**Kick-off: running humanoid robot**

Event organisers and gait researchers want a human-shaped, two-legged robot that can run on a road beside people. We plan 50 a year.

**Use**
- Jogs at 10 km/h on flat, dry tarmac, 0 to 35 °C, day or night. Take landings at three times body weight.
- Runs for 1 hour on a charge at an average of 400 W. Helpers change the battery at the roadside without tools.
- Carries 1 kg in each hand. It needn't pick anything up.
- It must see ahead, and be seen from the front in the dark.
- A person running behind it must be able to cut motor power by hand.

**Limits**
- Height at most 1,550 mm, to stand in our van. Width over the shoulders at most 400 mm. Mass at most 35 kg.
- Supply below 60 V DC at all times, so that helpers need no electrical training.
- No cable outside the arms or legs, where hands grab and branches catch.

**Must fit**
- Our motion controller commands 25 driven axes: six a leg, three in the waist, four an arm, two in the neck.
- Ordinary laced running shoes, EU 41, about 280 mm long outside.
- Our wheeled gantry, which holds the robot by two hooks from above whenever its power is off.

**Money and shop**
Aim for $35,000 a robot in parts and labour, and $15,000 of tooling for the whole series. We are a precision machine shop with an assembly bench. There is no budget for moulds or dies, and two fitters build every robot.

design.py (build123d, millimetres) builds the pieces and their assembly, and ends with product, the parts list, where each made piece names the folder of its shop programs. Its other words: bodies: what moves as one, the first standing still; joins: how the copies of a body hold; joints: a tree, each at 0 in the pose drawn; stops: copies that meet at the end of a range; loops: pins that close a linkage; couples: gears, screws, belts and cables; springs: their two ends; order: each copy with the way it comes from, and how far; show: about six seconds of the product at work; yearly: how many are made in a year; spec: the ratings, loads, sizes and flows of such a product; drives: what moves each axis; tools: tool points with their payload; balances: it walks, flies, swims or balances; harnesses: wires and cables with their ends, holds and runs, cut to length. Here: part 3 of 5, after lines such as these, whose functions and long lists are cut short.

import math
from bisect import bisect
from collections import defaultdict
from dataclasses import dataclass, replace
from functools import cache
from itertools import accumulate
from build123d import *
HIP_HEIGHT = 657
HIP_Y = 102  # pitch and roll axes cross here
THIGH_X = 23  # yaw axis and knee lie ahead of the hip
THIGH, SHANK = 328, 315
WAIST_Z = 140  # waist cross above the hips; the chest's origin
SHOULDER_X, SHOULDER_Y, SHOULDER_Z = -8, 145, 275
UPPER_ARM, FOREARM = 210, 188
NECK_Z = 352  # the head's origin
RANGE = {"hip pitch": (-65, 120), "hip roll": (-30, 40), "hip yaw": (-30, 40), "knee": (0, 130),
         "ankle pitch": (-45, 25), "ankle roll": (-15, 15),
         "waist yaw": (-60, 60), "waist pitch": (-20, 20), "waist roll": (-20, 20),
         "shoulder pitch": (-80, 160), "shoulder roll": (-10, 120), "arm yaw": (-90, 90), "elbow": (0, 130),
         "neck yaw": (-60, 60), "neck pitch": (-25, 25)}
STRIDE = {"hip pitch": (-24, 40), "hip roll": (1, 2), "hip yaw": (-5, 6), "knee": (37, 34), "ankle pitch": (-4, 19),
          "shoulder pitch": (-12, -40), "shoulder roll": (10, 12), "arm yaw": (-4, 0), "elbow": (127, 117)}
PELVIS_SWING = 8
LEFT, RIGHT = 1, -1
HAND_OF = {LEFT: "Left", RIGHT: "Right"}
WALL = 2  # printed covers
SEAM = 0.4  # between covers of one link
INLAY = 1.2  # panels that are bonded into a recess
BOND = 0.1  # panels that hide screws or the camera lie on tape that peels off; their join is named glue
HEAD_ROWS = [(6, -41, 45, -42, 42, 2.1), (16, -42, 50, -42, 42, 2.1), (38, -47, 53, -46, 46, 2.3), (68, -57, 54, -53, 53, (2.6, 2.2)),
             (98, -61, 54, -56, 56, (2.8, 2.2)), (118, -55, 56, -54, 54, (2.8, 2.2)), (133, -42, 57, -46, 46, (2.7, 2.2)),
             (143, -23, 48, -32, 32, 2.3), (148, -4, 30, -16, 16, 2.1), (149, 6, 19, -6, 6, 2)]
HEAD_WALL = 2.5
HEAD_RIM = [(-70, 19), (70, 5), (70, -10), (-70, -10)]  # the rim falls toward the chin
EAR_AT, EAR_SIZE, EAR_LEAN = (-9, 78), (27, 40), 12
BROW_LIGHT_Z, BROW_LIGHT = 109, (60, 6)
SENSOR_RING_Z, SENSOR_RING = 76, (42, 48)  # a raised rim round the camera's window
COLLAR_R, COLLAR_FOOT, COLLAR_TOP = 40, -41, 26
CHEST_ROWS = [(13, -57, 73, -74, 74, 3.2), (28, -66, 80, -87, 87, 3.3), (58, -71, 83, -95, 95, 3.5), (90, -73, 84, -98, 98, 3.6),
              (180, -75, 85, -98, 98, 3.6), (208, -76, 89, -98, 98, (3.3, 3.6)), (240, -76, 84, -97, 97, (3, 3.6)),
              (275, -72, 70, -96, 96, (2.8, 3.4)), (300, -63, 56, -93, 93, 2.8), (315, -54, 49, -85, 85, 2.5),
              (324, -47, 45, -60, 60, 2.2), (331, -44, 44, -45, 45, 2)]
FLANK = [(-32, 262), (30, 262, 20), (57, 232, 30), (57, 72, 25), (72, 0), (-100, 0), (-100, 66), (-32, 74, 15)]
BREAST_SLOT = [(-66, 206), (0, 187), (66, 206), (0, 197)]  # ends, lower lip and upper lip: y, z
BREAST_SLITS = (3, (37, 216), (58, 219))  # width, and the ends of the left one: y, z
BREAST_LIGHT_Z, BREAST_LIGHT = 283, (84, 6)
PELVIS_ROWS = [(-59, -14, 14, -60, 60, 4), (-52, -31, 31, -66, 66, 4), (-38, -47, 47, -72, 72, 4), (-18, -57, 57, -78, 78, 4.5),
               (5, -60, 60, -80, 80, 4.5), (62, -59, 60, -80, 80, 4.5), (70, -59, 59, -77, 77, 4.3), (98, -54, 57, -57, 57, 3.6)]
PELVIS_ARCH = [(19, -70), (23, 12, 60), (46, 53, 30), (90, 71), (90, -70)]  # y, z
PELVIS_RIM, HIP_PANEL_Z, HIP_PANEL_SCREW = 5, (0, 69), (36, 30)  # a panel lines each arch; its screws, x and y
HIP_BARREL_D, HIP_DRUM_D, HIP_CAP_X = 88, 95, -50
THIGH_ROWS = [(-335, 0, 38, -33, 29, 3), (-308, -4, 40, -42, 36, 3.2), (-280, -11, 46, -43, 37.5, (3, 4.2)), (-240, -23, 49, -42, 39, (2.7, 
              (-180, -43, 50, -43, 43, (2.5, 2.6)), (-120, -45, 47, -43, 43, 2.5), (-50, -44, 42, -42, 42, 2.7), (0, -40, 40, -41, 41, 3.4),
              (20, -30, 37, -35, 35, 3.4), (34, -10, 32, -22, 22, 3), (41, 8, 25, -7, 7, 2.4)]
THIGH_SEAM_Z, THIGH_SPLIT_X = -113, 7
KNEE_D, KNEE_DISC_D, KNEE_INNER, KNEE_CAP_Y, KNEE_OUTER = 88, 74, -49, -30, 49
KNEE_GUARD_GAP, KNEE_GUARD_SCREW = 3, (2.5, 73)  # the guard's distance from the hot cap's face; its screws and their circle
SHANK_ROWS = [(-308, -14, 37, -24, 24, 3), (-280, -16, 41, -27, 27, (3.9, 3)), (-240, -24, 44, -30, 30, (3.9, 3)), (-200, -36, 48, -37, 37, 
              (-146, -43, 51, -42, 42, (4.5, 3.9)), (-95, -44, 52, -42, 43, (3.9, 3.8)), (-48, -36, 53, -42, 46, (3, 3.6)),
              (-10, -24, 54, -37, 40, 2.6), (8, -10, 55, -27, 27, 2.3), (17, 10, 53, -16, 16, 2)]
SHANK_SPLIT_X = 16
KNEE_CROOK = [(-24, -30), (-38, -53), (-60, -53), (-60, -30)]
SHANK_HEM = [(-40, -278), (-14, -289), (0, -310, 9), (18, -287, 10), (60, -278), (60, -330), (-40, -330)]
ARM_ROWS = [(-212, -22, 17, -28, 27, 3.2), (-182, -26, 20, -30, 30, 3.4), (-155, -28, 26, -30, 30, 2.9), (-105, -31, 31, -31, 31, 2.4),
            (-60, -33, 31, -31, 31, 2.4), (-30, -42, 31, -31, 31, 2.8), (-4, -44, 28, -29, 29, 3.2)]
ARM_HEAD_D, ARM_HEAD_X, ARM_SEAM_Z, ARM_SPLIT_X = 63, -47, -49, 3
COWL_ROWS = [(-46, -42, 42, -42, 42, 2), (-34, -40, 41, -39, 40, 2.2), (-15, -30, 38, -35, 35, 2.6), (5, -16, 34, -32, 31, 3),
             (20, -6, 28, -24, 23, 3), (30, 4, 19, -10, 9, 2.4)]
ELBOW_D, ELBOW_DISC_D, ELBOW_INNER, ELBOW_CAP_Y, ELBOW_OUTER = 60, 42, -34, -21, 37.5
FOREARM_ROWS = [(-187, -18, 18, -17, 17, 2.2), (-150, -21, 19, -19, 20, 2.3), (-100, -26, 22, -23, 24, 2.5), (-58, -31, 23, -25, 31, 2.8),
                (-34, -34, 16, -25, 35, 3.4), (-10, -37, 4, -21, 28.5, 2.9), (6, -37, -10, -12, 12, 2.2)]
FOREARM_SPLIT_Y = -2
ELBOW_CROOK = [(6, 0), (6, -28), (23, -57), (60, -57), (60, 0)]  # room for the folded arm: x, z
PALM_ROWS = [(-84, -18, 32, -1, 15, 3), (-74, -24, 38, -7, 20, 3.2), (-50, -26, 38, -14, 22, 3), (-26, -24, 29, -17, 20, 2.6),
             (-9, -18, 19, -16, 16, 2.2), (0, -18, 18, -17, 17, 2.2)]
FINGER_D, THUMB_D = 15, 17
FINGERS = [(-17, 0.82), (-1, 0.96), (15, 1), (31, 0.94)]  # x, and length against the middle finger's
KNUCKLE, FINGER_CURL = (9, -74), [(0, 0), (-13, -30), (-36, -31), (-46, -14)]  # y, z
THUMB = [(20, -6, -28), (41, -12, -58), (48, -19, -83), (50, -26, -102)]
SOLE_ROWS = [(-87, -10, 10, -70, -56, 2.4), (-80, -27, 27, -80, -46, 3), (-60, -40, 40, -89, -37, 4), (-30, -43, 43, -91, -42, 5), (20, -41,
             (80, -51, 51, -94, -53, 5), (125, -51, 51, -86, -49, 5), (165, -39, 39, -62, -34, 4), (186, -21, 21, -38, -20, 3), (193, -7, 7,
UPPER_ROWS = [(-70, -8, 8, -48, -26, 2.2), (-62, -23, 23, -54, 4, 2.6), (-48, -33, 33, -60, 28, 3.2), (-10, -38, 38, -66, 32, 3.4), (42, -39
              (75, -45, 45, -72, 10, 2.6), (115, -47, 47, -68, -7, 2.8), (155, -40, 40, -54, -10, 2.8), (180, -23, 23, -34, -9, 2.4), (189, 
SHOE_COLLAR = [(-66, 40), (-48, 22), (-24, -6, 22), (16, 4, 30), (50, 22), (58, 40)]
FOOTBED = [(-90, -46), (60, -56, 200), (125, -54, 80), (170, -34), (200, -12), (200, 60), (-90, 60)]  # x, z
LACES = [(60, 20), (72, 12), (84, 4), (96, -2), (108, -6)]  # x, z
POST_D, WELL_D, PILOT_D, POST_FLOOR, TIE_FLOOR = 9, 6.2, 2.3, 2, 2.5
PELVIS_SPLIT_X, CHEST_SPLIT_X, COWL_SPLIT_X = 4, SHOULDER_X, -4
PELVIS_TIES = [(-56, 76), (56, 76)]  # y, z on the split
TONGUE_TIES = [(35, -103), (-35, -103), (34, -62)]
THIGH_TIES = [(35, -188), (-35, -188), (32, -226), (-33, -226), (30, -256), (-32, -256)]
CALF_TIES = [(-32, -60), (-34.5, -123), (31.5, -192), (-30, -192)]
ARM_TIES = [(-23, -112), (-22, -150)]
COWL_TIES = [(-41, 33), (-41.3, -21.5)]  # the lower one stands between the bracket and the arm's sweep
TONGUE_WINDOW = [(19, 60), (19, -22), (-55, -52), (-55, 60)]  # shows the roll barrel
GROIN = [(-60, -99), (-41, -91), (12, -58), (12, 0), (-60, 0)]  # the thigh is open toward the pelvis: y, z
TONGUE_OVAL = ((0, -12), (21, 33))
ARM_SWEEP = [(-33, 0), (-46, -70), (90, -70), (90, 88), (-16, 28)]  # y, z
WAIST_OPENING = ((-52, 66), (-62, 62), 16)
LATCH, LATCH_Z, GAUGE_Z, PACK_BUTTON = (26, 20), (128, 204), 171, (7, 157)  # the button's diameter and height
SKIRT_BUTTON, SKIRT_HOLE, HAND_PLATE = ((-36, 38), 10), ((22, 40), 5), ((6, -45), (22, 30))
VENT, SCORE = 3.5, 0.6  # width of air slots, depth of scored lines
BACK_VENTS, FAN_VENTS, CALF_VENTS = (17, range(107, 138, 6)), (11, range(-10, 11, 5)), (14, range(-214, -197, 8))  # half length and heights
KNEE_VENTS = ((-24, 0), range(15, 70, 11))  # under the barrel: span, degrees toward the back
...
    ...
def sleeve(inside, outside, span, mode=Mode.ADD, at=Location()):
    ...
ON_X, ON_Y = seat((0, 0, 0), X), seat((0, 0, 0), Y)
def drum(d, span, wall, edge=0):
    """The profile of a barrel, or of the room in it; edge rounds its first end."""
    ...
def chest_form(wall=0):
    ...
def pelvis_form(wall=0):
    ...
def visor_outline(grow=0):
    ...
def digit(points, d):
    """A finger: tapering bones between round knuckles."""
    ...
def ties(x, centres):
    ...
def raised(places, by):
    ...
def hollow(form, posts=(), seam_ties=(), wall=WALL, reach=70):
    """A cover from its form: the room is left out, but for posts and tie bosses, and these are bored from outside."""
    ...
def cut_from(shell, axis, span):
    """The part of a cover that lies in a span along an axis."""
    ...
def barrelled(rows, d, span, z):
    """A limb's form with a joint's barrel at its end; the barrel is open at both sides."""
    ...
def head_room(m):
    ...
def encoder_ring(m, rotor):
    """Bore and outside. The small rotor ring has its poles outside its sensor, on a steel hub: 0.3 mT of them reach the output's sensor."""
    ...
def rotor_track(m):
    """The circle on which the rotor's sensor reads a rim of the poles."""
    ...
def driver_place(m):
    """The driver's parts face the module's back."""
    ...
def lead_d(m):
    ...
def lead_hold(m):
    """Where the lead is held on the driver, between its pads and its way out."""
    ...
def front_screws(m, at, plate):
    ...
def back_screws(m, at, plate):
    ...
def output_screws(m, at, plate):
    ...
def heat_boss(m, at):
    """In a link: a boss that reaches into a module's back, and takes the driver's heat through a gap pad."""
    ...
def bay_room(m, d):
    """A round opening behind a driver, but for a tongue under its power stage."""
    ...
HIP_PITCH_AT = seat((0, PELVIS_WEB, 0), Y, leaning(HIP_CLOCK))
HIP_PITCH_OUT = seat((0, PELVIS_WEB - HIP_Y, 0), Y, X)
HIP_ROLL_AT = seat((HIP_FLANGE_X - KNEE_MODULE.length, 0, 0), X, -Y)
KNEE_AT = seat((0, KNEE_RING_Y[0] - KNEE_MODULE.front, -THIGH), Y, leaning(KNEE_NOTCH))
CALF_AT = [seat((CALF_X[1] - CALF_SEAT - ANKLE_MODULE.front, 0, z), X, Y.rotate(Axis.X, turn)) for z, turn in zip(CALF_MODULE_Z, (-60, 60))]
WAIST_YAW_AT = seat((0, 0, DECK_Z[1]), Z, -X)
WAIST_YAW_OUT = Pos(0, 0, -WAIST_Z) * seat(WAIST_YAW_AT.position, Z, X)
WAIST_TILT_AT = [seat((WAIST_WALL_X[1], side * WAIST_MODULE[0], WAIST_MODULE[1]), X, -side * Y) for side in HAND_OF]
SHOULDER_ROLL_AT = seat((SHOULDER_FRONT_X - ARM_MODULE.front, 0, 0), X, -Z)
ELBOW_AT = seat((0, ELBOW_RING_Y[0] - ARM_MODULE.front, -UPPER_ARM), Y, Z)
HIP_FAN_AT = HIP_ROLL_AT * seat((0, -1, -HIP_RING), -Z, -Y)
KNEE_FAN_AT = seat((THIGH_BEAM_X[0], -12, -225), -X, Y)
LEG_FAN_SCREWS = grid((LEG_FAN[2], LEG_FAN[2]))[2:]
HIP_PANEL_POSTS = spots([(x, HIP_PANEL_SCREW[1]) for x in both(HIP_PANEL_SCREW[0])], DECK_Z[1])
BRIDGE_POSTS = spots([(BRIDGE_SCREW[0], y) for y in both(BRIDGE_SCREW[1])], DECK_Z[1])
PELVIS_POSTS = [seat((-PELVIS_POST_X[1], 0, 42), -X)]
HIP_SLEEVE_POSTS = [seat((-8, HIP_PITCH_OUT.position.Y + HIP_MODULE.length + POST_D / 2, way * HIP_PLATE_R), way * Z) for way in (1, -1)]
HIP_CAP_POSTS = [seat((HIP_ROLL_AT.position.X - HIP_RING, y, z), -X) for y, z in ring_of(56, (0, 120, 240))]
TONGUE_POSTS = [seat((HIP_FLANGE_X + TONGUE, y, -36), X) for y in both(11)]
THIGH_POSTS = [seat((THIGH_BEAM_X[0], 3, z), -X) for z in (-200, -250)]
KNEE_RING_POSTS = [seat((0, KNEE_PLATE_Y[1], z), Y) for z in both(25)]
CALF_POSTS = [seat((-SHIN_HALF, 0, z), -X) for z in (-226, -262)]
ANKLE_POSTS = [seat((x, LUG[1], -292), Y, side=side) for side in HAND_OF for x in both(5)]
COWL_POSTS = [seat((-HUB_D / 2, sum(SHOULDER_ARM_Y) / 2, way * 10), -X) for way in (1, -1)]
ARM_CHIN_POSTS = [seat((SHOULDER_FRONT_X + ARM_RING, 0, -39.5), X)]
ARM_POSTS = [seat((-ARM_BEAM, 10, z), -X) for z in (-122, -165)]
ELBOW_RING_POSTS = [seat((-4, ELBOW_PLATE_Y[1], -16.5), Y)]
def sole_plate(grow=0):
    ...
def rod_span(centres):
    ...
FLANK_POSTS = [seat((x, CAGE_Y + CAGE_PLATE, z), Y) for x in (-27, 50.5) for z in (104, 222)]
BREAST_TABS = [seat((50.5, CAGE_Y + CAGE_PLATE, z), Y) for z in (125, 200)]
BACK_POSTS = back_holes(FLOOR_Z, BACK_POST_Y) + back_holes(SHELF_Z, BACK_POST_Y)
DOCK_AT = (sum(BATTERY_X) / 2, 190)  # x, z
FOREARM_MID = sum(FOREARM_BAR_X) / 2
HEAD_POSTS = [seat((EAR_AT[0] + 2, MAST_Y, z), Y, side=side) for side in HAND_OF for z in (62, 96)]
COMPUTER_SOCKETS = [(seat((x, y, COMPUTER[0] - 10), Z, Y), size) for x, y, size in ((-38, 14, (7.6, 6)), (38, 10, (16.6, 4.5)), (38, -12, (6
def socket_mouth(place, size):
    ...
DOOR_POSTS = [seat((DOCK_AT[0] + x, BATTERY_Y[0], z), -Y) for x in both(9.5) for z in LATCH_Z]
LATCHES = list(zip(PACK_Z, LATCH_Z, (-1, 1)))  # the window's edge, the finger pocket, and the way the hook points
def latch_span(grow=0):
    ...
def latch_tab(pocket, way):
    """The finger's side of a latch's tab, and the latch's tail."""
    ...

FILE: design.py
def make_camera():
    deep, wide, high = CAMERA
    with BuildPart() as camera:
        pad("x", (0, deep), oblong(both(wide / 2), both(high / 2), 8))
        pad("x", (deep, deep + 12), discs(LENS_D, *[(y, 0) for y in both(LENS_Y)]))
        pad("x", (0, TIE_FLOOR), slots(9, [(0, z) for z in both(CAMERA_SCREW_Z)]))
        pad("x", (0, TIE_FLOOR), discs(CLEARANCE[3], *[(0, z) for z in both(CAMERA_SCREW_Z)]), CUT)
        socket_mouth(seat((0, 0, 0), -X), COMPUTER_SOCKETS[2][1])
    return camera.part


def make_lamp():
    with BuildPart() as lamp:
        pad("x", (0, LAMP[0]), oblong(both(LAMP[1] / 2), both(LAMP[2] / 2), 1))
    return lamp.part


def make_eye_bolt():
    inside, wire = EYE_RING
    with BuildPart() as bolt:
        turned([(0, -11), (6, -11), (6, 0), (EYE_POST_D, 0), (EYE_POST_D, 2), (7, 5.5), (0, 5.5)])
        with Locations((0, 0, 3 + inside / 2 + wire)):
            Torus((inside + wire) / 2, wire / 2, rotation=(90, 0, 0))
    return bolt.part


def make_stop_button():
    with BuildPart() as button:
        turned([(0, -22), (STOP_D, -22), (STOP_D, 0), (24, 0), (24, 12), (STOP_HEAD_D, 12), (STOP_HEAD_D, 20, 4), (16, 24), (0, 24)])
    return button.part


def make_stop_nut():
    with BuildPart() as nut:
        sleeve(STOP_D, 21, (-4, 0))
    return nut.part


# ================================================================ Covers
def make_head_shell():
    with BuildPart() as recesses:
        pad("x", (0, FAR), visor_outline(SEAM / 2))
        pad("y", both(FAR), oval(EAR_AT, EAR_SIZE, EAR_LEAN, SEAM / 2))
        add(body(HEAD_ROWS, INLAY), mode=CUT)
    with BuildPart() as shell:
        add(hollow(lambda wall: body(HEAD_ROWS, wall), HEAD_POSTS, wall=HEAD_WALL))
        pad("y", both(FAR), polygon(HEAD_RIM), CUT)
        add(recesses.part, mode=CUT)
        pad("x", (0, FAR), visor_outline(-5), CUT)
    return main_solid(shell)


def brow_slot(grow=0):
    return slots(BROW_LIGHT[1] + grow, [(y, BROW_LIGHT_Z) for y in both(BROW_LIGHT[0] / 2)])


def make_visor():
    with BuildPart() as rim:
        sleeve(*SENSOR_RING, (0, FAR), at=seat((0, 0, SENSOR_RING_Z), X))
        add(Pos(INLAY, 0, 0) * body(HEAD_ROWS), mode=KEEP)
    with BuildPart() as visor:
        pad("x", (0, FAR), visor_outline())
        add(body(HEAD_ROWS), mode=KEEP)
        add(rim.part)
        add(Pos(BOND, 0, 0) * body(HEAD_ROWS, INLAY), mode=CUT)
        pad("x", (0, FAR), brow_slot(BOND), CUT)
        pad("x", (0, FAR), discs(LENS_D - 4, *[(y, CAMERA_Z) for y in both(LENS_Y)]), CUT)
    return main_solid(visor)


def make_brow_light():
    with BuildPart() as guide:
        pad("x", (0, FAR), brow_slot())
        add(body(HEAD_ROWS), mode=KEEP)
        pad("z", both(FAR), polygon([(MAST_X[1] + LAMP[0] + 1, y) for y in both(LAMP[1] / 2)] + [(70, y) for y in both(-75)]), KEEP)
    return guide.part

def make_ear_panel(side):
    with BuildPart() as panel:
        pad("y", (0, FAR), oval(EAR_AT, EAR_SIZE, EAR_LEAN))
        add(body(HEAD_ROWS), mode=KEEP)
        add(Pos(0, BOND, 0) * body(HEAD_ROWS, INLAY), mode=CUT)
    return handed(main_solid(panel), side)


def make_collar():
    """Its top is a ball about the neck's centre, over which the head's rim slides."""
    skirt = CHEST_ROWS[-1][0] - NECK_Z - 8
    with BuildPart() as collar:
        turned([(0, skirt), (2 * COLLAR_R, skirt), (2 * COLLAR_R, COLLAR_R, COLLAR_R - 0.1), (0, COLLAR_R)])
        turned([(0, skirt), (2 * (COLLAR_R - WALL), skirt), (2 * (COLLAR_R - WALL), COLLAR_R - WALL, COLLAR_R - WALL - 0.1), (0, COLLAR_R - WALL)], CUT)
        pad("z", (COLLAR_TOP, FAR), discs(FAR), CUT)
        for side in HAND_OF:
            pad("z", (COLLAR_FOOT, skirt + 2), oblong((SHOULDER_X - 6, SHOULDER_X + 6), (side * 36, side * 41)))
            pad("z", (COLLAR_FOOT, COLLAR_FOOT + 3), oblong((SHOULDER_X - 6, SHOULDER_X + 6), (side * 36, side * (COLLAR_SCREW_Y + 5))))
        bore(spots([(SHOULDER_X, y) for y in both(COLLAR_SCREW_Y)], COLLAR_FOOT + 3), 3.4, 3)
    return collar.part


def vents(half, levels):
    return slots(VENT, *[[(y, z) for y in both(half)] for z in levels])


def ducted(cover, inside, at):
    """A cover with slots behind a leg's fan, and a duct from them round it."""
    square = lambda gap: oblong(both(LEG_FAN[0] / 2 + gap), both(LEG_FAN[0] / 2 + gap), 3 + gap)
    with BuildPart() as duct:
        pad("z", (LEG_FAN[1] / 2, 5 * LEG_FAN[1]), square(SEAM + WALL) - square(SEAM), at=at)
        add(inside, mode=KEEP)
    with BuildPart() as part:
        add(cover)
        add(duct.part)
        pad("z", (LEG_FAN[1], 5 * LEG_FAN[1]), vents(*FAN_VENTS), CUT, at)
    return part.part


def torso_form(wall):
    """The chest with the stop button's pod behind the neck."""
    with BuildPart() as form:
        add(chest_form(wall))
        turned(drum(STOP_POD_D, (STOP_Z - 44, STOP_Z), wall, 14), at=Pos(STOP_X, 0, 0))
        pad("x", (STOP_X, -30), oblong(both(16 - wall), (STOP_Z - 36 + wall, STOP_Z - 10 - wall), 6 - wall))
    return form.part


def door_outline(grow=0):
    return oblong((BATTERY_X[0] - grow, BATTERY_X[1] + grow), (FLOOR_Z[1] - grow, SHELF_Z[0] + grow), 7)


def breast_slot(grow=0):
    return slots(BREAST_LIGHT[1] + grow, [(0, BREAST_LIGHT_Z + z) for z in both(BREAST_LIGHT[0] / 2 - 3)])


@cache
def torso_shell():
    left, lower, right, upper = BREAST_SLOT
    with BuildSketch() as outlet:
        with BuildLine():
            ThreePointArc(left, lower, right)
            lip = ThreePointArc(Vector(right) + Y * 2, upper, Vector(left) + Y * 2)
            Line(right, lip @ 0)
            Line(lip @ 1, left)
        make_face()
    with BuildPart() as shell:
        add(hollow(torso_form, BACK_POSTS))
        pad("y", both(FAR), polygon(FLANK, SEAM), CUT)
        pad("y", both(FAR), discs(HUB_D + 4, (SHOULDER_X, SHOULDER_Z)), CUT)
        pad("z", (TOP_Z[1] + 6, FAR), discs(2 * COLLAR_R + 1), CUT)
        pad("z", (TOP_Z[1], FAR), discs(EYE_POST_D + 1, *[(SHOULDER_X, y) for y in both(EYE_BOLT_Y)]), CUT)
        pad("x", (40, FAR), outlet.sketch, CUT)
        pad("x", (40, FAR), slots(BREAST_SLITS[0], *[[(side * y, z) for y, z in BREAST_SLITS[1:]] for side in HAND_OF]), CUT)
        pad("x", (30, FAR), breast_slot(BOND), CUT)
        pad("x", (-FAR, -50), vents(*BACK_VENTS), CUT)
    return shell.part


def make_breast_cover():
    with BuildPart() as tabs:  # under the flank panels
        for side in HAND_OF:
            for place in BREAST_TABS:
                x, y, z = place.position
                pad("y", (side * y, side * (y + POST_FLOOR)), oblong((x - 5, x + 30), (z - 7, z + 7)))
        pad("y", both(FAR), discs(3.4, *[(p.position.X, p.position.Z) for p in BREAST_TABS]), CUT)
        add(body(CHEST_ROWS, WALL / 2), mode=KEEP)
    with BuildPart() as cover:
        add(cut_from(torso_shell(), "x", (CHEST_SPLIT_X, FAR)))
        add(tabs.part)
    return cover.part


def make_back_cover():
    """A duct leads from its slots to the computer's fan; the warm air leaves by the breast slot and the waist."""
    mouth = CAGE_X[0] - BACK_PLATE - COMPUTER[0] - FAN[1] / 2
    square = lambda gap: Pos(0, COMPUTER_Z) * oblong(both(FAN[0] / 2 + gap), both(FAN[0] / 2 + gap), 3)
    with BuildPart() as duct:
        pad("x", (-FAR, mouth), square(SEAM + WALL) - square(SEAM))
        add(body(CHEST_ROWS, WALL / 2), mode=KEEP)
    with BuildPart() as cover:
        add(cut_from(torso_shell(), "x", (-FAR, CHEST_SPLIT_X)))
        add(duct.part)
        bore(spots([(STOP_X, 0)], STOP_Z), STOP_D + 0.3, 2 * WALL)
    return cover.part


def make_breast_light():
    with BuildPart() as guide:
        pad("x", (30, FAR), breast_slot())
        add(body(CHEST_ROWS), mode=KEEP)
        add(body(CHEST_ROWS, WALL), mode=CUT)
    return guide.part


def make_flank_panel(side):
    with BuildPart() as scores:
        pad("y", (0, FAR), oblong(both(FAR), (SHELF_Z[0] - SEAM, SHELF_Z[0] + 1.5 * SEAM)))
        if side == RIGHT:  # the button on the skirt is a blank
            pad("y", (0, FAR), discs(SKIRT_BUTTON[1] + 2, SKIRT_BUTTON[0]) - discs(SKIRT_BUTTON[1], SKIRT_BUTTON[0]))
        add(body(CHEST_ROWS, SCORE), mode=CUT)
    with BuildPart() as panel:
        add(cut_from(hollow(chest_form, FLANK_POSTS), "y", (0, FAR)))
        pad("y", both(FAR), polygon(FLANK), KEEP)
        pad("y", both(FAR), discs(HUB_D + 4, (SHOULDER_X, SHOULDER_Z)), CUT)
        pad("z", (0, CHEST_ROWS[0][0] + 2 * WALL), oblong(*WAIST_OPENING), CUT)
        add(scores.part, mode=CUT)
        if side == RIGHT:
            pad("y", (0, FAR), door_outline(SEAM), CUT)
            pad("y", (0, FAR), discs(SKIRT_HOLE[1], SKIRT_HOLE[0]), CUT)
    return handed(main_solid(panel), side)


def make_battery_door():
    """The pack's face: two finger pockets at its latches, and the windows of its charge gauge."""
    face = BATTERY_Y[0]
    with BuildPart() as room:
        add(body(CHEST_ROWS, WALL))
        for z in LATCH_Z:
            pad("y", (-FAR, face), Pos(DOCK_AT[0], z) * oblong(both(LATCH[0] / 2 + WALL), both(LATCH[1] / 2 + WALL), 3), CUT)
        for edge, pocket, _ in LATCHES:  # ribs keep the bolts in the pack
            pad("y", (-FAR, face), oblong(latch_span(-3), (edge, pocket)), CUT)
    with BuildPart() as door:
        pad("y", (-FAR, 0), door_outline())
        add(body(CHEST_ROWS), mode=KEEP)
        add(room.part, mode=CUT)
        for z in LATCH_Z:
            pad("y", (-FAR, face - POST_FLOOR), Pos(DOCK_AT[0], z) * oblong(both(LATCH[0] / 2), both(LATCH[1] / 2), 2), CUT)
        for _, pocket, way in LATCHES:  # the tabs come through the pockets' floors
            pad("y", (-FAR, face), oblong(latch_span(0.6), (pocket - way * LATCH[1] / 2, latch_tab(pocket, way)[0])), CUT)
        pad("y", (-FAR, 0), discs(PACK_BUTTON[0] + 2 * SEAM, (DOCK_AT[0], PACK_BUTTON[1])), CUT)
        bore(DOOR_POSTS, 3.4, 0, POST_FLOOR)
        pad("y", (-FAR, 0), discs(3.5, *[(DOCK_AT[0] + x, GAUGE_Z) for x in (-5, 0, 5, 10)]), CUT)
    return door.part


def hip_window(side, grow=0):
    """The part of the pelvis in which its arch is a panel of its own."""
    with BuildPart() as window:
        add(body(PELVIS_ROWS, PELVIS_RIM - grow))
        pad("z", (HIP_PANEL_Z[0] - grow, HIP_PANEL_Z[1]), oblong(both(FAR), (side * PELVIS_POST_Y, side * FAR)), KEEP)
    return window.part


def make_hip_panel(side):
    x, y = HIP_PANEL_SCREW
    with BuildPart() as panel:
        add(hip_window(LEFT))
        pad("x", both(FAR), polygon(PELVIS_ARCH, WALL), KEEP)
        pad("z", (DECK_Z[1], DECK_Z[1] + POST_FLOOR), slots(POST_D, *[((u, y), (u, y + 25)) for u in both(x)]))
        pad("x", both(FAR), polygon(PELVIS_ARCH), CUT)
        pad("y", both(FAR), discs(HIP_MODULE.d + 2), CUT)
        bore(HIP_PANEL_POSTS, 3.4, 0, POST_FLOOR)
    return handed(panel.part, side)


@cache
def pelvis_shell():
    with BuildPart() as shell:
        add(hollow(pelvis_form, PELVIS_POSTS, ties(PELVIS_SPLIT_X, PELVIS_TIES)))
        pad("y", both(FAR), discs(HIP_MODULE.d + 2), CUT)
        pad("z", (HIP_PANEL_Z[1], FAR), discs(YAW_MODULE.d + 2), CUT)
        pad("z", (BRIDGE_TOP, FAR), oblong(*LOOM_WINDOW), CUT)
        add([hip_window(side, SEAM) for side in HAND_OF], mode=CUT)
    return shell.part


def make_pelvis_front():
    return cut_from(pelvis_shell(), "x", (PELVIS_SPLIT_X, FAR))


def make_pelvis_back():
    return cut_from(pelvis_shell(), "x", (-FAR, PELVIS_SPLIT_X))


def hip_form(wall):
    """The roll barrel, and a cone that leads over to the pitch module."""
    inner = HIP_PITCH_OUT.position.Y + HIP_MODULE.length
    with BuildPart() as form:
        turned(drum(HIP_BARREL_D, (HIP_CAP_X, FAR), wall, 18), at=ON_X)
        turned([(0, inner - wall), (HIP_DRUM_D - 2 * wall, inner - wall), (HIP_DRUM_D - 2 * wall, inner + 20 - wall / 2, 6), (50 - 2 * wall, inner + 34 - wall), (0, inner + 34 - wall)], at=ON_Y)
        pad("x", (HIP_FLANGE_X - 2 - wall, FAR), discs(FAR), CUT)
    return form.part


@cache
def hip_shell():
    with BuildPart() as shell:
        add(hollow(hip_form, HIP_SLEEVE_POSTS + HIP_CAP_POSTS))
        pad("x", (0, FAR), discs(HIP_BARREL_D - 2 * WALL - SEAM), CUT)
        pad("x", (HIP_FLANGE_X - 6, FAR), oblong((-FAR, 0), both(HIP_PLATE_R + 1)), CUT)
    return shell.part


def make_hip_sleeve():
    return cut_from(hip_shell(), "x", (HIP_ROLL_AT.position.X, FAR))


def make_hip_cap():
    """The fan's air passes the driver and the roll module's fins, and leaves at the sleeve's front."""
    return ducted(cut_from(hip_shell(), "x", (-FAR, HIP_ROLL_AT.position.X)), hip_form(WALL / 2), HIP_FAN_AT)


@cache
def tongue_shell():
    """The thigh above its seam, drawn about the yaw axis."""
    hip, swung = Pos(-THIGH_X, 0, 0), Pos(-THIGH_X, 0, 0) * Rot(-RANGE["hip roll"][0], 0, 0)
    with BuildPart() as groove:
        pad("x", (25, FAR), oval(*TONGUE_OVAL, grow=0.5))
        pad("x", (25, FAR), oval(*TONGUE_OVAL, grow=-0.5), CUT)
        add(body(THIGH_ROWS, SCORE), mode=CUT)
    with BuildPart() as shell:
        add(cut_from(hollow(lambda wall: body(THIGH_ROWS, wall), [hip * p for p in TONGUE_POSTS], ties(THIGH_SPLIT_X, TONGUE_TIES)), "z", (THIGH_SEAM_Z + 0.5, FAR)))
        pad("y", both(FAR), polygon(TONGUE_WINDOW), CUT)
        pad("x", (-FAR, TONGUE_WINDOW[0][0]), discs(HIP_BARREL_D + 3), CUT)
        pad("x", (-FAR, TONGUE_WINDOW[0][0]), polygon(GROIN), CUT)
        pad("y", (-FAR, -44), discs(HIP_DRUM_D + 3), CUT, swung)
        add(groove.part, mode=CUT)
    return shell.part


def make_tongue_front(side):
    return handed(cut_from(tongue_shell(), "x", (THIGH_SPLIT_X, FAR)), side)


def make_tongue_back(side):
    return handed(cut_from(tongue_shell(), "x", (-FAR, THIGH_SPLIT_X)), side)


@cache
def thigh_shell():
    form = barrelled(THIGH_ROWS, KNEE_D, (KNEE_CAP_Y, KNEE_RING_Y[1]), -THIGH)
    with BuildPart() as shell:
        add(cut_from(hollow(form, THIGH_POSTS, ties(THIGH_SPLIT_X, THIGH_TIES)), "z", (-FAR, THIGH_SEAM_Z - 0.5)))
        pad("y", (KNEE_RING_Y[1] - SEAM, FAR), discs(KNEE_D + 5, (0, -THIGH)), CUT)
        pad("y", (-FAR, KNEE_CAP_Y + SEAM), discs(KNEE_D + 1, (0, -THIGH)), CUT)
        pad("y", (KNEE_CUP_Y - 1, FAR), oblong((-4, THIGH_SPLIT_X), [z - THIGH for z in both(KNEE_CUP_D[1] / 2 + 1)]), CUT)  # the back half slides over the frame's cup
        for angle in KNEE_VENTS[1]:
            pad("z", (-KNEE_D, 0), slots(VENT, [(0, y) for y in KNEE_VENTS[0]]), CUT, Pos(0, 0, -THIGH) * Rot(0, angle, 0))
    return shell.part


def make_thigh_front(side):
    return handed(cut_from(thigh_shell(), "x", (THIGH_SPLIT_X, FAR)), side)


def make_thigh_back(side):
    """The fan's air passes the frame and the knee module's fins, and leaves under the barrel and through the knee's guard: with a bare cap, 0.8 K a watt for the 65 W of hard running."""
    return handed(ducted(cut_from(thigh_shell(), "x", (-FAR, THIGH_SPLIT_X)), body(THIGH_ROWS, WALL / 2), KNEE_FAN_AT), side)


def cap_posts(m):
    return spots(ring_of(m.pcd, m.mounts[::2]), flip=True)


def module_cap(m, d, span):
    """A bevelled cap that closes a module's back, drawn in the module's frame."""
    face, rim = span
    with BuildPart() as cap:
        turned([(0, face), (d + 1.6 * face, face, 2), (d, 0.2 * face, 2), (d, rim), (m.d + 0.6, rim), (m.d + 0.6, 0), (m.pcd - 9, 0), (m.pcd - 9, face + WALL), (0, face + WALL)])
        pad("z", (0, rim), oblong((0, FAR), both(NOTCH / 2)), CUT)
        bore(raised(cap_posts(m), POST_FLOOR), CAP_HEAD[m.screw] + 0.6, 0, -face)
        bore(cap_posts(m), m.screw + 0.4, 0, POST_FLOOR)
    return cap.part


def joint_ring(d, disc, span, posts, neck):
    """A ring over a joint's output plate; a disc in its recess hides the screws."""
    rim, face = span
    with BuildPart() as ring:
        turned([(d - 2 * WALL, rim), (d, rim), (d, face, 2.5), (disc + SEAM, face), (disc + SEAM, face - INLAY), (0, face - INLAY), (0, face - INLAY - 1.5),
                (d - 2 * WALL, face - INLAY - 1.5)], at=ON_Y)
        bore(posts, POST_D, 0, face - INLAY - posts[0].position.Y, Mode.ADD)
        bore(raised(posts, POST_FLOOR), WELL_D, 0, FAR)
        bore(posts, 3.4, 0, POST_FLOOR)
        pad("y", (rim, posts[0].position.Y + 1), oblong(neck, (-FAR, 0)) - discs(d - 3 * WALL), CUT)
    return ring.part


def inlay_disc(d):
    with BuildPart() as disc:
        pad("z", (0, INLAY), discs(d))
    return disc.part


def knee_cap_span():
    """The cap's face and the guard's rim, in the knee module's frame."""
    return [y - KNEE_AT.position.Y for y in (KNEE_INNER, KNEE_CAP_Y)]


def guard_posts():
    return spots(ring_of(KNEE_GUARD_SCREW[1], KNEE_MODULE.mounts[1::2]), knee_cap_span()[0], flip=True)


def make_knee_cap():
    """Closes the knee module's back, and gives its and its driver's heat to the air."""
    m, face = KNEE_MODULE, knee_cap_span()[0]
    with BuildPart() as cap:
        turned([(0, face), (m.d + 1, face), (m.d + 3, face + 1), (m.d + 3, 0), (0, 0)])
        pad("z", (face + WALL, 0), bay_room(m, m.stator[0] - 2), CUT)
        heat_boss(m, Location())
        bore(raised(cap_posts(m), POST_FLOOR), CAP_HEAD[m.screw] + 0.4, 0, -face)
        bore(cap_posts(m), CLEARANCE[m.screw], 0, POST_FLOOR)
        tapped(guard_posts(), KNEE_GUARD_SCREW[0], 4.5)
    return cap.part


def make_knee_guard():
    """Keeps hands off the hot cap. Part of the fan's air leaves through its slots, which are too narrow for a finger."""
    (face, rim), d, inside = knee_cap_span(), KNEE_GUARD_SCREW[0], KNEE_D - 2 * WALL
    top = face - KNEE_GUARD_GAP - WALL
    with BuildPart() as guard:
        turned([(0, top), (KNEE_D - 8, top), (KNEE_D, top + 4), (KNEE_D, rim), (inside, rim), (inside, top + 5), (inside - 6, top + WALL), (0, top + WALL)])
        pad("z", (0, rim), oblong((0, FAR), both(NOTCH / 2)), CUT)
        pad("z", (top, top + WALL), slots(VENT, *[((way * 3.5, y), (way * math.sqrt(29 ** 2 - y ** 2), y)) for way in (-1, 1) for y in range(-24, 25, 6)]), CUT)
        bore(guard_posts(), POST_D, 0, KNEE_GUARD_GAP + 0.5, Mode.ADD)
        bore(raised(guard_posts(), POST_FLOOR), CAP_HEAD[d] + 0.6, 0, KNEE_GUARD_GAP + WALL)
        bore(guard_posts(), d + 0.4, 0, POST_FLOOR)
    return guard.part


def make_knee_ring(side):
    return handed(joint_ring(KNEE_D + 2, KNEE_DISC_D, (KNEE_PLATE_Y[0], KNEE_OUTER), KNEE_RING_POSTS, (CALF_X[0] - 14, CALF_X[1] + 1)), side)


def make_knee_disc():
    return inlay_disc(KNEE_DISC_D)


@cache
def shank_shell():
    with BuildPart() as shell:
        add(hollow(lambda wall: body(SHANK_ROWS, wall), CALF_POSTS + ANKLE_POSTS, ties(SHANK_SPLIT_X, CALF_TIES)))
        pad("y", both(FAR), discs(KNEE_D + 4), CUT)
        pad("y", both(FAR), polygon(KNEE_CROOK), CUT)
        pad("y", both(FAR), polygon(SHANK_HEM), CUT)
        pad("x", (-FAR, 0), vents(*CALF_VENTS), CUT)
    return shell.part


def make_shin_cover(side):
    return handed(cut_from(shank_shell(), "x", (SHANK_SPLIT_X, FAR)), side)


def make_calf_cover(side):
    return handed(cut_from(shank_shell(), "x", (-FAR, SHANK_SPLIT_X)), side)


def shoe_room(wall):
    with BuildPart() as room:
        add(body(UPPER_ROWS, wall, "x"))
        pad("y", both(FAR), polygon(FOOTBED), KEEP)
    return room.part


def make_shoe_sole():
    with BuildPart() as sole:
        add(body(SOLE_ROWS, 0, "x"))
        add(shoe_room(WALL), mode=CUT)
        pad("y", both(FAR), oval((-34, -62), (23, 3.5), -4), CUT)
    return sole.part


@cache
def make_shoe_upper():
    with BuildPart() as laces:
        for x, z in LACES:
            pad("z", (z - 16, FAR), slots(5, ((x, -15), (x, 15))))
        add(body(UPPER_ROWS, -2, "x"), mode=KEEP)
    with BuildPart() as upper:
        add(body(UPPER_ROWS, 0, "x"))
        add(laces.part)
        add(body(UPPER_ROWS, WALL, "x"), mode=CUT)
        add(Pos(0, 0, BOND) * body(SOLE_ROWS, 0, "x"), mode=CUT)
        pad("y", both(FAR), polygon(SHOE_COLLAR), CUT)
    return main_solid(upper)


def make_foot_form():
    """The last that the shoe is laced over, about EU 41. The foot's plate is keyed in a pocket, and screwed to brass inserts."""
    rim = FOOT_Z[0] + FOOT_POCKET
    with BuildPart() as form:
        add(shoe_room(WALL + SEAM))
        pad("y", both(FAR), polygon([(-FAR, rim), (INSTEP_X[0], rim), (INSTEP_X[1], 40), (-FAR, 40)]), CUT)
        pad("z", (FOOT_Z[0], FAR), sole_plate(SEAM / 2), CUT)
        for x in (100, 128):
            pad("z", (-38, FAR), oblong((x, x + 24), both(28), 5), CUT)
        bore(spots(FOOT_SCREWS, FOOT_Z[0]), INSERT[1], INSERT[2] + 2)
    return main_solid(form)


@cache
def cowl_shell():
    face = SHOULDER_PLATE_X[0]
    with BuildPart() as swept:
        pad("x", both(FAR), polygon(ARM_SWEEP))
        pad("x", (face, FAR), blend(0, discs(ARM_HEAD_D + 3), oblong((-FAR, 0), (0, FAR))), CUT)
        pad("x", (-FAR, face), discs(ARM_HEAD_D + 4))
    with BuildPart() as shell:
        add(hollow(lambda wall: body(COWL_ROWS, wall, "y"), COWL_POSTS, ties(COWL_SPLIT_X, COWL_TIES)))
        add(swept.part, mode=CUT)
    return shell.part


def make_cowl_front(side):
    return handed(cut_from(cowl_shell(), "x", (COWL_SPLIT_X, FAR)), side)


def make_cowl_back(side):
    return handed(cut_from(cowl_shell(), "x", (-FAR, COWL_SPLIT_X)), side)


def arm_head_form(wall):
    with BuildPart() as form:
        add(body(ARM_ROWS, wall))
        turned(drum(ARM_HEAD_D, (ARM_HEAD_X, 50), wall, 7), at=ON_X)
    return form.part


ARM_HEAD_POSTS = [SHOULDER_ROLL_AT * place for place in cap_posts(ARM_MODULE)]


@cache
def arm_head_shell():
    """The upper arm above its seam; it is the roll module's lid too."""
    with BuildPart() as shell:
        add(cut_from(hollow(arm_head_form, ARM_HEAD_POSTS + ARM_CHIN_POSTS), "z", (ARM_SEAM_Z + 0.4, FAR)))
        pad("x", (SHOULDER_FRONT_X + ARM_RING, FAR), blend(0, discs(ARM_HEAD_D + 6), oblong(both(FAR), (-22, FAR))), CUT)
    return shell.part


def make_arm_head_cover():
    return cut_from(arm_head_shell(), "x", (-FAR, SHOULDER_FRONT_X + ARM_RING))


def make_arm_head_front():
    return cut_from(arm_head_shell(), "x", (SHOULDER_FRONT_X + ARM_RING, FAR))


@cache
def arm_shell():
    form = barrelled(ARM_ROWS, ELBOW_D, (ELBOW_CAP_Y, ELBOW_RING_Y[1]), -UPPER_ARM)
    with BuildPart() as shell:
        add(cut_from(hollow(form, ARM_POSTS, ties(ARM_SPLIT_X, ARM_TIES)), "z", (-FAR, ARM_SEAM_Z - 0.4)))
        pad("y", (ELBOW_RING_Y[1] - SEAM, FAR), discs(ELBOW_D + 2, (0, -UPPER_ARM)), CUT)
        pad("y", (-FAR, ELBOW_CAP_Y + SEAM), discs(ELBOW_D + 1, (0, -UPPER_ARM)), CUT)
    return shell.part


def make_arm_front(side):
    return handed(cut_from(arm_shell(), "x", (ARM_SPLIT_X, FAR)), side)


def make_arm_back(side):
    return handed(cut_from(arm_shell(), "x", (-FAR, ARM_SPLIT_X)), side)


def make_elbow_cap():
    return module_cap(ARM_MODULE, ELBOW_D, [y - ELBOW_AT.position.Y for y in (ELBOW_INNER, ELBOW_CAP_Y)])


def make_elbow_ring(side):
    return handed(joint_ring(ELBOW_D, ELBOW_DISC_D, (ELBOW_PLATE_Y[0], ELBOW_OUTER), ELBOW_RING_POSTS, (FOREARM_NECK_X[0] - 1, FOREARM_NECK_X[1] + 1)), side)


def make_elbow_disc():
    return inlay_disc(ELBOW_DISC_D)


FOREARM_TIES = [seat((FOREARM_MID, FOREARM_SPLIT_Y, z), -Y) for z in FOREARM_SCREW_Z]
HAND_POSTS = [seat((FOREARM_MID, FOREARM_BAR_Y[0], z), -Y) for z in HAND_SCREW_Z]


@cache
def forearm_shell():
    """The halves' screws pass through the frame's bar."""
    with BuildPart() as shell:
        add(hollow(lambda wall: body(FOREARM_ROWS, wall), seam_ties=FOREARM_TIES))
        pad("y", FOREARM_BAR_Y, discs(POST_D + 1, *[(FOREARM_MID, z) for z in FOREARM_SCREW_Z]), CUT)
        bore(FOREARM_TIES, PILOT_D, 15)
        pad("y", both(FAR), discs(ELBOW_D + 2), CUT)
        pad("y", both(FAR), polygon(ELBOW_CROOK), CUT)
    return shell.part


def make_forearm_outer(side):
    return handed(cut_from(forearm_shell(), "y", (FOREARM_SPLIT_Y, FAR)), side)


def make_forearm_inner(side):
    return handed(cut_from(forearm_shell(), "y", (-FAR, FOREARM_SPLIT_Y)), side)

@cache
def left_hand():
    with BuildPart() as hand:
        pad("y", (8, FAR), oval(*HAND_PLATE))
        add(body(PALM_ROWS, -INLAY), mode=KEEP)
        add(body(PALM_ROWS))
        for x, length in FINGERS:
            digit([(x, KNUCKLE[0] + length * y, KNUCKLE[1] + length * z) for y, z in FINGER_CURL], FINGER_D)
        digit(THUMB, THUMB_D)
        pad("z", (-TANG - 1, 1), oblong((FOREARM_BAR_X[0] - 0.2, FOREARM_BAR_X[1] + 0.2), (FOREARM_BAR_Y[0], FOREARM_BAR_Y[1] + 0.3)), CUT)
        bore(raised(HAND_POSTS, 2 * POST_FLOOR), WELL_D, 0, 20)
        bore(HAND_POSTS, 3.4, 0, 2 * POST_FLOOR)
    return hand.part


def make_hand(side):
    return handed(left_hand(), side)


# ================================================================ Layout: bodies, joints, copies and the order of assembly
FRAME = {"pelvis": Pos(0, 0, HIP_HEIGHT) * Rot(0, 0, PELVIS_SWING)}
PLACES, BODIES, PIECES = defaultdict(list), defaultdict(list), {}
JOINTS, JOINS, LOOPS, COUPLES, DRIVES, SPRINGS, STOPS, ORDER = ([] for _ in range(8))
THREADED = ("hip pitch", "hip roll", "hip yaw", "knee", "waist yaw", "shoulder pitch", "shoulder roll", "arm yaw")  # their own lead runs through the tube
FITTED = {}  # each joint's module: its size, its place, and its copies by role

SILVER, NAVY, SLATE, BLACK = "#c6cacd paint", "#1d2742 paint", "#323e4e paint", "#18181a paint"
DARK_METAL, BLUE_METAL = "#1c1c1e anodised aluminium", "#1d2742 anodised aluminium"
ALLOY = "aluminium 7075-T6"


def made(name, material=ALLOY, finish=DARK_METAL, **more):
    PIECES[name] = {"folder": name.lower().replace(" ", "_"), "material": material, "finish": finish, **more}
    return name


def bought(name, sold_as, material=None, finish=None, grams=None, **more):
    PIECES[name] = {key: value for key, value in dict(bought=sold_as, material=material, finish=finish, grams=grams, **more).items() if value}
    return name


def xyz(v):
    return [round(c, 4) for c in (v.position if isinstance(v, Location) else v)]


def heading(place, way=Z):
    return (place * Pos(way)).position - place.position


def threads(places, d, depth, male=False):
    return [{"male": male, "d": d, "pitch": PITCH.get(d, 1), "from": xyz(p), "to": xyz(p * Pos(0, 0, -depth))} for p in places]


def on(body, place=Location(), side=LEFT):
    """A place on a link as it stands in the stride; on the right side, its mirror image."""
    return FRAME[body] * seat(place.position, heading(place), heading(place, X), side)


def copy(piece, body, place):
    PLACES[piece].append(place)
    BODIES[body].append(name := f"{piece}-{len(PLACES[piece])}")
    return name


def step(names, way=None, travel=40):
    ORDER.append({"put": list(names), **({"from": xyz(way), "travel": travel} if way else {})})


def put(piece, body, place=None, way=Z, travel=40, joins=()):
    """One copy, brought from its own direction way."""
    place = place or FRAME[body]
    step([name := copy(piece, body, place)], way and heading(place, way), travel)
    JOINS.extend([name, other, how] for other, how in joins)
    return name


def aside(name, start, way=None, travel=60):
    """The steps from start on are done on the bench; what they build then goes in as one."""
    ORDER[start] = {key: value for key, value in ORDER[start].items() if key not in ("from", "travel")}
    ORDER[start:] = [{"group": name, "steps": ORDER[start:]}]
    step(["@" + name], way, travel)


def screws(body, places, d, most, kind="Cap screw"):
    """The longest stock screws of at most this length."""
    length = most if kind == "Tapping screw" else max(n for n in LENGTHS if n <= most + 0.01)
    size = f"{d}x{length}" if kind == "Tapping screw" else f"M{d}x{length}"
    piece = bought(f"{kind} {size}", {"Cap screw": "ISO4762", "Countersunk screw": "ISO10642", "Tapping screw": "TAPPING"}[kind] + " " + size)
    ways = defaultdict(list)
    for place in places:
        ways[tuple(xyz(heading(place)))].append(copy(piece, body, place))
    for way, names in ways.items():
        step(names, Vector(way), length + 2)


def hinge(name, parent, child, place, axis=Z, **more):
    JOINTS.append({"name": name, "type": "hinge", "on": parent, "moves": child, "at": xyz(place), "axis": xyz(heading(place, axis)), **more})


def axis(kind, parent, child, at, way, side=None):
    angle = -PELVIS_SWING if kind == "waist yaw" else STRIDE.get(kind, (0, 0))[side == RIGHT]
    place = FRAME[parent] * Pos(at)
    FRAME[child] = place * Location((0, 0, 0), way, angle)
    hinge(named(side, kind) if side else kind, parent, child, place, way, range=[end - angle for end in RANGE[kind]])


def named(side, name):
    return f"{HAND_OF[side].lower()} {name}"


def lay_out_axes():
    axis("waist yaw", "pelvis", "waist", (0, 0, WAIST_Z), Z)
    axis("waist pitch", "waist", "waist cross", (0, 0, 0), Y)
    axis("waist roll", "waist cross", "chest", (0, 0, 0), X)
    axis("neck yaw", "chest", "neck", (0, 0, NECK_Z), Z)
    axis("neck pitch", "neck", "head", (0, 0, 0), Y)
    for side in HAND_OF:
        leg = [("hip pitch", "hip", (0, side * HIP_Y, 0), -Y), ("hip roll", "yoke", (0, 0, 0), side * X), ("hip yaw", "thigh", (THIGH_X, 0, 0), side * Z),
               ("knee", "shank", (0, 0, -THIGH), Y), ("ankle pitch", "ankle cross", (0, 0, -SHANK), -Y), ("ankle roll", "foot", (0, 0, 0), side * X)]
        arm = [("shoulder pitch", "shoulder", (SHOULDER_X, side * SHOULDER_Y, SHOULDER_Z), -Y), ("shoulder roll", "arm head", (0, 0, 0), side * X),
               ("arm yaw", "upper arm", (0, 0, 0), side * Z), ("elbow", "forearm", (0, 0, -UPPER_ARM), -Y)]
        for parent, limb in (("pelvis", leg), ("chest", arm)):
            for kind, link, at, way in limb:
                axis(kind, parent, named(side, link), at, way, side)
                parent = named(side, link)


def carrier_thread(m):
    return m.length - FLANGE - SPIGOT - m.output_stage[1]


def fit_module(joint, m, case, at, driven, out, way=None, travel=70, drives=None, partner=None, limit=1):
    """Builds a module on the bench and brings it in. Its housing belongs to the body case, its flange to the body driven.

    limit is the share of the motor's peak current that its driver is set to."""
    start, rotor, size, family = len(ORDER), joint + " rotor", m.name, m.family
    output = KNEE_MODULE.family if m is HIP_MODULE else family
    motor = f"frameless torque motor {m.stator[0]} x {m.stack}, bore {m.stator[2]}, 48 V, {m.torque[0]} N m, peak {m.torque[1]} N m, {m.rpm} rpm, keyed stator with thermistor"
    gears = f"two-stage planetary reducer set {m.d} x {m.gears[2]}, {m.ratio:.3g}:1, output teeth {m.faces[1]} wide, dowelled ring, hollow sun shaft with a knurled end"
    pair = "matched pair of sealed ball bearings {} x {} x {} with spacers, ".format(*m.rotor_bearing) + f"{m.face - m.web - HUB_WEB:g} long"
    rollers = "sealed full-complement crossed roller bearing {} x {} x {}, static {} kN".format(*m.bearing, STATIC_RATING[m.bearing[1]])
    magnet = lambda rotor, poles: ("encoder ring magnet {1} x {0}, ".format(*encoder_ring(m, rotor)) + poles, "neodymium magnet", "nickel")
    steel, up = ("bearing steel", "ground steel"), heading(at)
    # Shared pieces are drawn for the large module, and sit further back in the shorter ones.
    bearing_shift = Pos(0, 0, m.length - KNEE_MODULE.length if output == KNEE_MODULE.family else 0)
    gear_shift = bearing_shift if family == KNEE_MODULE.family else Pos(0, 0, 0)

    housing = put(made(f"{size} motor housing", finish=BLUE_METAL), case, at)
    races = [copy(bought(f"{size} rotor bearing {ring}", pair, *steel), link, at) for ring, link in (("outer", case), ("inner", rotor))]
    step(races, up)
    holes = threads(spots(ring_of(m.out_pcd, m.outs), m.length - FLANGE - SPIGOT), m.out_screw, carrier_thread(m))
    ring = copy(bought(f"{family} ring gear", gears, "nitrided steel", "blackened steel", round(0.57 * m.grams[2])), case, at * gear_shift)
    sun = copy(bought(f"{size} sun shaft", gears, "case-hardened steel", "steel"), rotor, at)
    carrier = copy(bought(f"{family} planet carrier", gears, "case-hardened steel", "steel", round(0.4 * m.grams[2]), threads=holes), driven, out * gear_shift)
    step([ring, sun, carrier], up)
    hub = put(made(f"{size} rotor hub", finish="aluminium"), rotor, at, -Z, 45, [(sun, "press")])
    stator = copy(bought(f"{size} stator", motor, "silicon steel, potted copper", "copper", m.grams[0]), case, at)
    magnets = copy(bought(f"{size} rotor", motor, "steel, neodymium magnets", "nickel", m.grams[1]), rotor, at)
    step([stator, magnets], -up, 45)
    put(bought(f"{family} rotor encoder ring", *magnet(True, "14 poles" + f" round a steel hub of {rotor_track(m)}" * (m is ARM_MODULE))), rotor, at * Pos(0, 0, m.motor), -Z, 20, [(hub, "glue")])
    rings = [copy(bought(f"{output} output bearing {name}", rollers, *steel, m.grams[3] / 2), link, place * bearing_shift) for name, link, place in (("outer", case, at), ("inner", driven, out))]
    step(rings, up, 15)
    nose = put(made(f"{family} bearing housing", finish=BLUE_METAL), case, at * gear_shift, Z, 20, [(rings[0], "glue")])
    screws(case, spots(ring_of(m.pcd, m.ties), m.front - head_room(m), at), m.screw, m.front - head_room(m) - m.face + 5.7)
    flange = put(made(f"{output} output flange", finish="aluminium"), driven, out * bearing_shift, Z, 15, [(rings[1], "glue")])
    tube = put(made(f"{size} cable tube", "stainless steel 304", "stainless steel"), driven, out, -Z, 70, [(flange, "glue"), (carrier, "glue")])
    put(bought(f"{output} output encoder ring", *magnet(False, "diametral")), driven, out * Pos(0, 0, m.motor), -Z, 20, [(tube, "glue")])
    driver = put(made(f"{family} driver", "FR4", "green"), case, at * driver_place(m), Z, 20, [(stator, "solder")])
    clip = None
    if joint.endswith(THREADED):
        clip = put(bought(f"Lead clip {lead_d(m)}", f"surface-mount cable clip for {lead_d(m)} mm", "phosphor bronze", "nickel"), case, at * lead_hold(m), -Z, 10, [(driver, "solder")])
    screws(case, spots(ring_of(m.pcd, m.ears), m.bay, at, flip=True), 2, 6)
    bush = bought(f"Wire bush {m.tube - 2}", f"flanged polymer plain bush {m.tube - 2} x {m.tube - 1} x {WIRE_BUSH[0]}", "POM", "black plastic")
    put(bush, case, at * Pos(0, 0, m.bay), -Z, 15, [(driver, "press")])
    # Seats in aluminium take retaining compound. The ground seats of the gear set are k5, drawn at nominal size
    JOINS.extend([[races[0], housing, "glue"], [races[1], sun, "press"], [stator, housing, "glue"], [magnets, hub, "glue"], [rings[1], carrier, "press"]])
    aside(joint + " module", start, way and heading(at, way), travel)

    moved = next(j for j in JOINTS if j["name"] == joint)
    sense = round(up.dot(Vector(moved["axis"]))) * (1 if moved["moves"] == driven else -1)
    moved["at"] = xyz(at * Pos(0, 0, m.bearing_z))
    hinge(rotor, case, rotor, at * Pos(0, 0, m.face))
    COUPLES.append({"follows": rotor, "drive": joint, "ratio": sense * m.ratio, "between": [sun, carrier], "unit": True})
    name, gain = drives or (joint, 1)
    rated, peak = (round(t * m.ratio * EFFICIENCY * gain, 1) for t in (m.torque[0], limit * m.torque[1]))
    DRIVES.append({"joint": name, "by": [stator, magnets], "rated": rated, "peak": peak, "speed": round(6 * m.rpm / m.ratio / max(gain / 2, 1)), "brake": False,
                   **({"with": partner} if partner else {})})
    FITTED[joint] = dict(size=m, at=at, housing=housing, nose=nose, flange=flange, driver=driver, clip=clip)


def fit_dowels(body, link, m, places):
    """Pressed into the link before the module's screws go in. places lie on the module's face."""
    pin = bought(f"Dowel {m.screw}", f"ISO2338 {m.screw}x{SEAT_DOWEL[0]}")
    step(names := [copy(pin, body, place) for place in raised(places, -SEAT_DOWEL[1])], heading(places[0]), SEAT_DOWEL[0] + 4)
    JOINS.extend([name, link, "press"] for name in names)


def bolt_front(body, link, m, at, plate):
    fit_dowels(body, link, m, spots(ring_of(m.pcd, m.dowels), m.front, at))
    screws(body, front_screws(m, at, plate), m.screw, plate - head_room(m) + 7.2)


def bolt_back(body, link, m, at, plate, sunk=True):
    fit_dowels(body, link, m, spots(ring_of(m.pcd, m.dowels), 0, at, flip=True))
    plate += head_room(m) * (not sunk)
    screws(body, back_screws(m, at, plate), m.screw, plate - head_room(m) + THREAD_DEPTH - 0.8)


def bolt_output(body, m, at, plate, flush=True):
    screws(body, output_screws(m, at, plate), m.out_screw, plate + FLANGE + SPIGOT + carrier_thread(m), "Countersunk screw" if flush else "Cap screw")


def fit_gap_pad(body, link, place, name="Gap pad", size=GAP_PAD):
    sheet = bought(name, "thermal gap pad {} x {} x {}, 6 W/mK, one side adhesive".format(*size), "silicone", "grey rubber")
    put(sheet, body, place, Z, 10, [(link, "glue")])


def cool_driver(body, link, m, at):
    """For hip pitch, hip roll and knee; the yaw drivers lose a quarter as much, and need none."""
    fit_gap_pad(body, link, at * Pos(0, m.phases[1][1], m.bay - BRIDGE_ROOM))


def fit_leg_fan(joint, body, at):
    fan = put(bought("Leg fan", "fan 30 x 30 x 10, 7 to 13 V, 1 W, 8 m3/h", "PBT", "black plastic", 8), body, at, Z, 15)
    screws(body, spots(LEG_FAN_SCREWS, LEG_FAN[1], at), 3, LEG_FAN[1] + 4)
    FITTED[joint].update(fan=fan, fan_at=at)


def fit_bushes(body, link, pin, along, outward, centre=(0, 0, 0)):
    """Two bushes, pressed into a fork from inside."""
    piece = bought(f"Bush {pin}", f"flanged composite bush {pin} x {pin + 2 * BUSH_WALL} x {BUSHES[pin][1]}", "bronze, PTFE lined", "bronze")
    for way in (along, -along):
        place = on(body, seat(centre, way))
        JOINS.append([name := copy(piece, body, place), link, "press"])
        ORDER.append({"put": [name], "path": [xyz(heading(place) * -9), xyz(heading(FRAME[body], outward) * 25)]})


def fit_pins(body, block):
    put(made("Pitch pin", "alloy steel 42CrMo4", "blackened steel"), body, on(body, ON_Y))
    put(made("Roll pin", "alloy steel 42CrMo4", "blackened steel"), body, on(body, ON_X * Pos(0, 0, -ROLL_LUG[1])), -Z, 42, [(block, "press")])


def fit_foot_form(foot):
    """On the bench, where a straight driver reaches all six screws."""
    start = len(ORDER)
    form = cover("Foot form", foot, -Z, finish="black plastic")
    for place in spots(FOOT_SCREWS, FOOT_Z[0], FRAME[foot]):
        put(bought("Insert", f"INSERT M{INSERT[0]}x{INSERT[2]}"), foot, place, Z, 12, [(form, "press")])
    aside(foot + " form", start, heading(FRAME[foot], -Z))
    screws(foot, spots(FOOT_SCREWS, FOOT_Z[1], FRAME[foot]), INSERT[0], FOOT_Z[1] - FOOT_Z[0] + INSERT[2])


def crank_tip(at, angle):
    return at * Rot(0, 0, angle) * Pos(CRANK, 0, ANKLE_MODULE.length + CRANK_T + BALL_W / 2)


def rod_centres(at, ball, angle=0):
    """A rod's length, from the crank's angle in the upright stance."""
    return round((crank_tip(at, angle).position - Vector(ball)).length)


# The cranks when level, and the rods that they push: upper ankle (inner side), lower ankle (outer side), waist.
ANKLE_CRANKS = [seat(at.position, X, way * Y) for at, way in zip(CALF_AT, (-1, 1))]
ANKLE_RODS = [rod_centres(at, (ANKLE_BALL[0], way * ANKLE_BALL[1], -SHANK), way * 9) for at, way in zip(ANKLE_CRANKS, (-1, 1))]
WAIST_CRANKS = [seat(at.position, X, side * Y) for at, side in zip(WAIST_TILT_AT, HAND_OF)]
WAIST_ROD = rod_centres(WAIST_CRANKS[0], WAIST_BALL)


def crank_place(level, anchor, centres):
    """The crank, turned until its rod reaches the anchor."""
    ball = (level.inverse() * anchor).position - Z * (ANKLE_MODULE.length + CRANK_T + BALL_W / 2)
    swing = math.acos((ball.length ** 2 + CRANK ** 2 - centres ** 2) / (2 * CRANK * math.hypot(ball.X, ball.Y)))
    toward = math.atan2(ball.Y, ball.X)
    return level * Rot(0, 0, math.degrees(toward - math.copysign(swing, toward)))


def fit_rod(name, out, anchor_body, anchor, piece, centres):
    """A crank on a module's flange, and a rod with two ball joints from it to the anchor."""
    crank, rod, tip = name + " crank", name + " rod", crank_tip(out, 0)
    joint = "rod end bearing SI6 K, M6, bore 6, 7.2 kN; conical spacers give 20 degrees of tilt"
    balls = [bought(piece, joint, "bearing steel", "steel") for piece in ("Crank ball", "Rod end ball")]
    end = bought("Rod end", joint, "steel", "blackened steel", threads=threads([Pos(0, 0, ROD_END)], ROD_D, ROD_END_THREAD))
    low, high = rod_span(centres)
    made(piece, "stainless steel 304" if centres == WAIST_ROD else "stainless steel 303", "stainless steel", threads=threads([Pos(0, 0, high), seat((0, 0, low), -Z)], ROD_D, ROD_THREAD, True))
    along = (anchor.position - tip.position).normalized()
    eyes = [seat(place.position, way, heading(place).cross(way)) for place, way in ((tip, along), (anchor, -along))]
    pivots = (crank, tip), (anchor_body, anchor)
    start, face, (run_out, stud_end) = len(ORDER), tip * Pos(0, 0, BALL_W / 2), STUD_THREAD
    arm = put(made("Crank", "alloy steel 42CrMo4", "blackened steel"), crank, out)
    stud = made("Ball stud", "alloy steel 42CrMo4", "blackened steel", threads=threads([Pos(0, 0, stud_end)], BALL_SCREW, stud_end - run_out, True))
    put(stud, crank, face, -Z, 30, [(arm, "press")])
    aside(crank, start, heading(out), 40)
    bolt_output(crank, ANKLE_MODULE, out, CRANK_HUB)
    start = len(ORDER)
    put(piece, rod, eyes[0])
    for eye, ball, pivot in zip(eyes, balls, pivots):
        put(bought("Lock nut", f"ISO4035 M{ROD_D}"), rod, eye * Pos(0, 0, ROD_END), -Z, ROD_THREAD)
        step([copy(ball, *pivot), copy(end, rod, eye)], heading(eye, -Z), 12)
    aside(rod, start, heading(tip), 30)
    if centres != WAIST_ROD:  # an ankle rod comes down over the instep, then slides on its stud
        ORDER[-1] = {"put": ["@" + rod], "path": [xyz(heading(tip) * 22), xyz((heading(tip) - along) * 70)]}
    put(bought("Stud nut", f"ISO4032 M{BALL_SCREW}"), crank, face, travel=10)
    (near, first), (far, second) = pivots[::-1] if centres == WAIST_ROD else pivots  # a waist rod hardly swings on its platform
    JOINTS.append({"name": rod, "type": "ball", "on": near, "moves": rod, "at": xyz(first), "axis": xyz(along)})
    LOOPS.append({"type": "ball", "between": [rod, far], "at": xyz(second)})


def lay_out_pelvis():
    frame = put(made("Pelvis frame"), "pelvis", way=None)
    for side in HAND_OF:
        m, at = HIP_MODULE, FRAME["pelvis"] * Rot(0, 0, 90 - 90 * side) * HIP_PITCH_AT
        fit_dowels("pelvis", frame, m, spots(ring_of(m.mount_pcd, FOOT_DOWELS), -1, at))
        cool_driver("pelvis", frame, m, at)
        fit_module(named(side, "hip pitch"), m, "pelvis", at, named(side, "hip"), on(named(side, "hip"), HIP_PITCH_OUT, side), Z)
        screws("pelvis", spots(ring_of(m.mount_pcd, m.mounts), m.foot[2], at), m.screw, m.foot[2] + 2 * PELVIS_WEB)
    start, at = len(ORDER), on("pelvis", WAIST_YAW_AT)
    deck = put(made("Waist deck"), "pelvis")
    fit_module("waist yaw", YAW_MODULE, "pelvis", at, "waist", on("waist", WAIST_YAW_OUT), Z)
    bolt_back("pelvis", deck, YAW_MODULE, at, DECK_Z[1] - DECK_Z[0])
    aside("waist deck", start, Z)
    screws("pelvis", spots(grid([2 * v for v in DECK_SCREW]), DECK_Z[1], FRAME["pelvis"]), 4, 16)
    cover("Loom bridge", "pelvis", Z, finish="black plastic")
    bolt_posts("pelvis", BRIDGE_POSTS, floor=2 * POST_FLOOR)
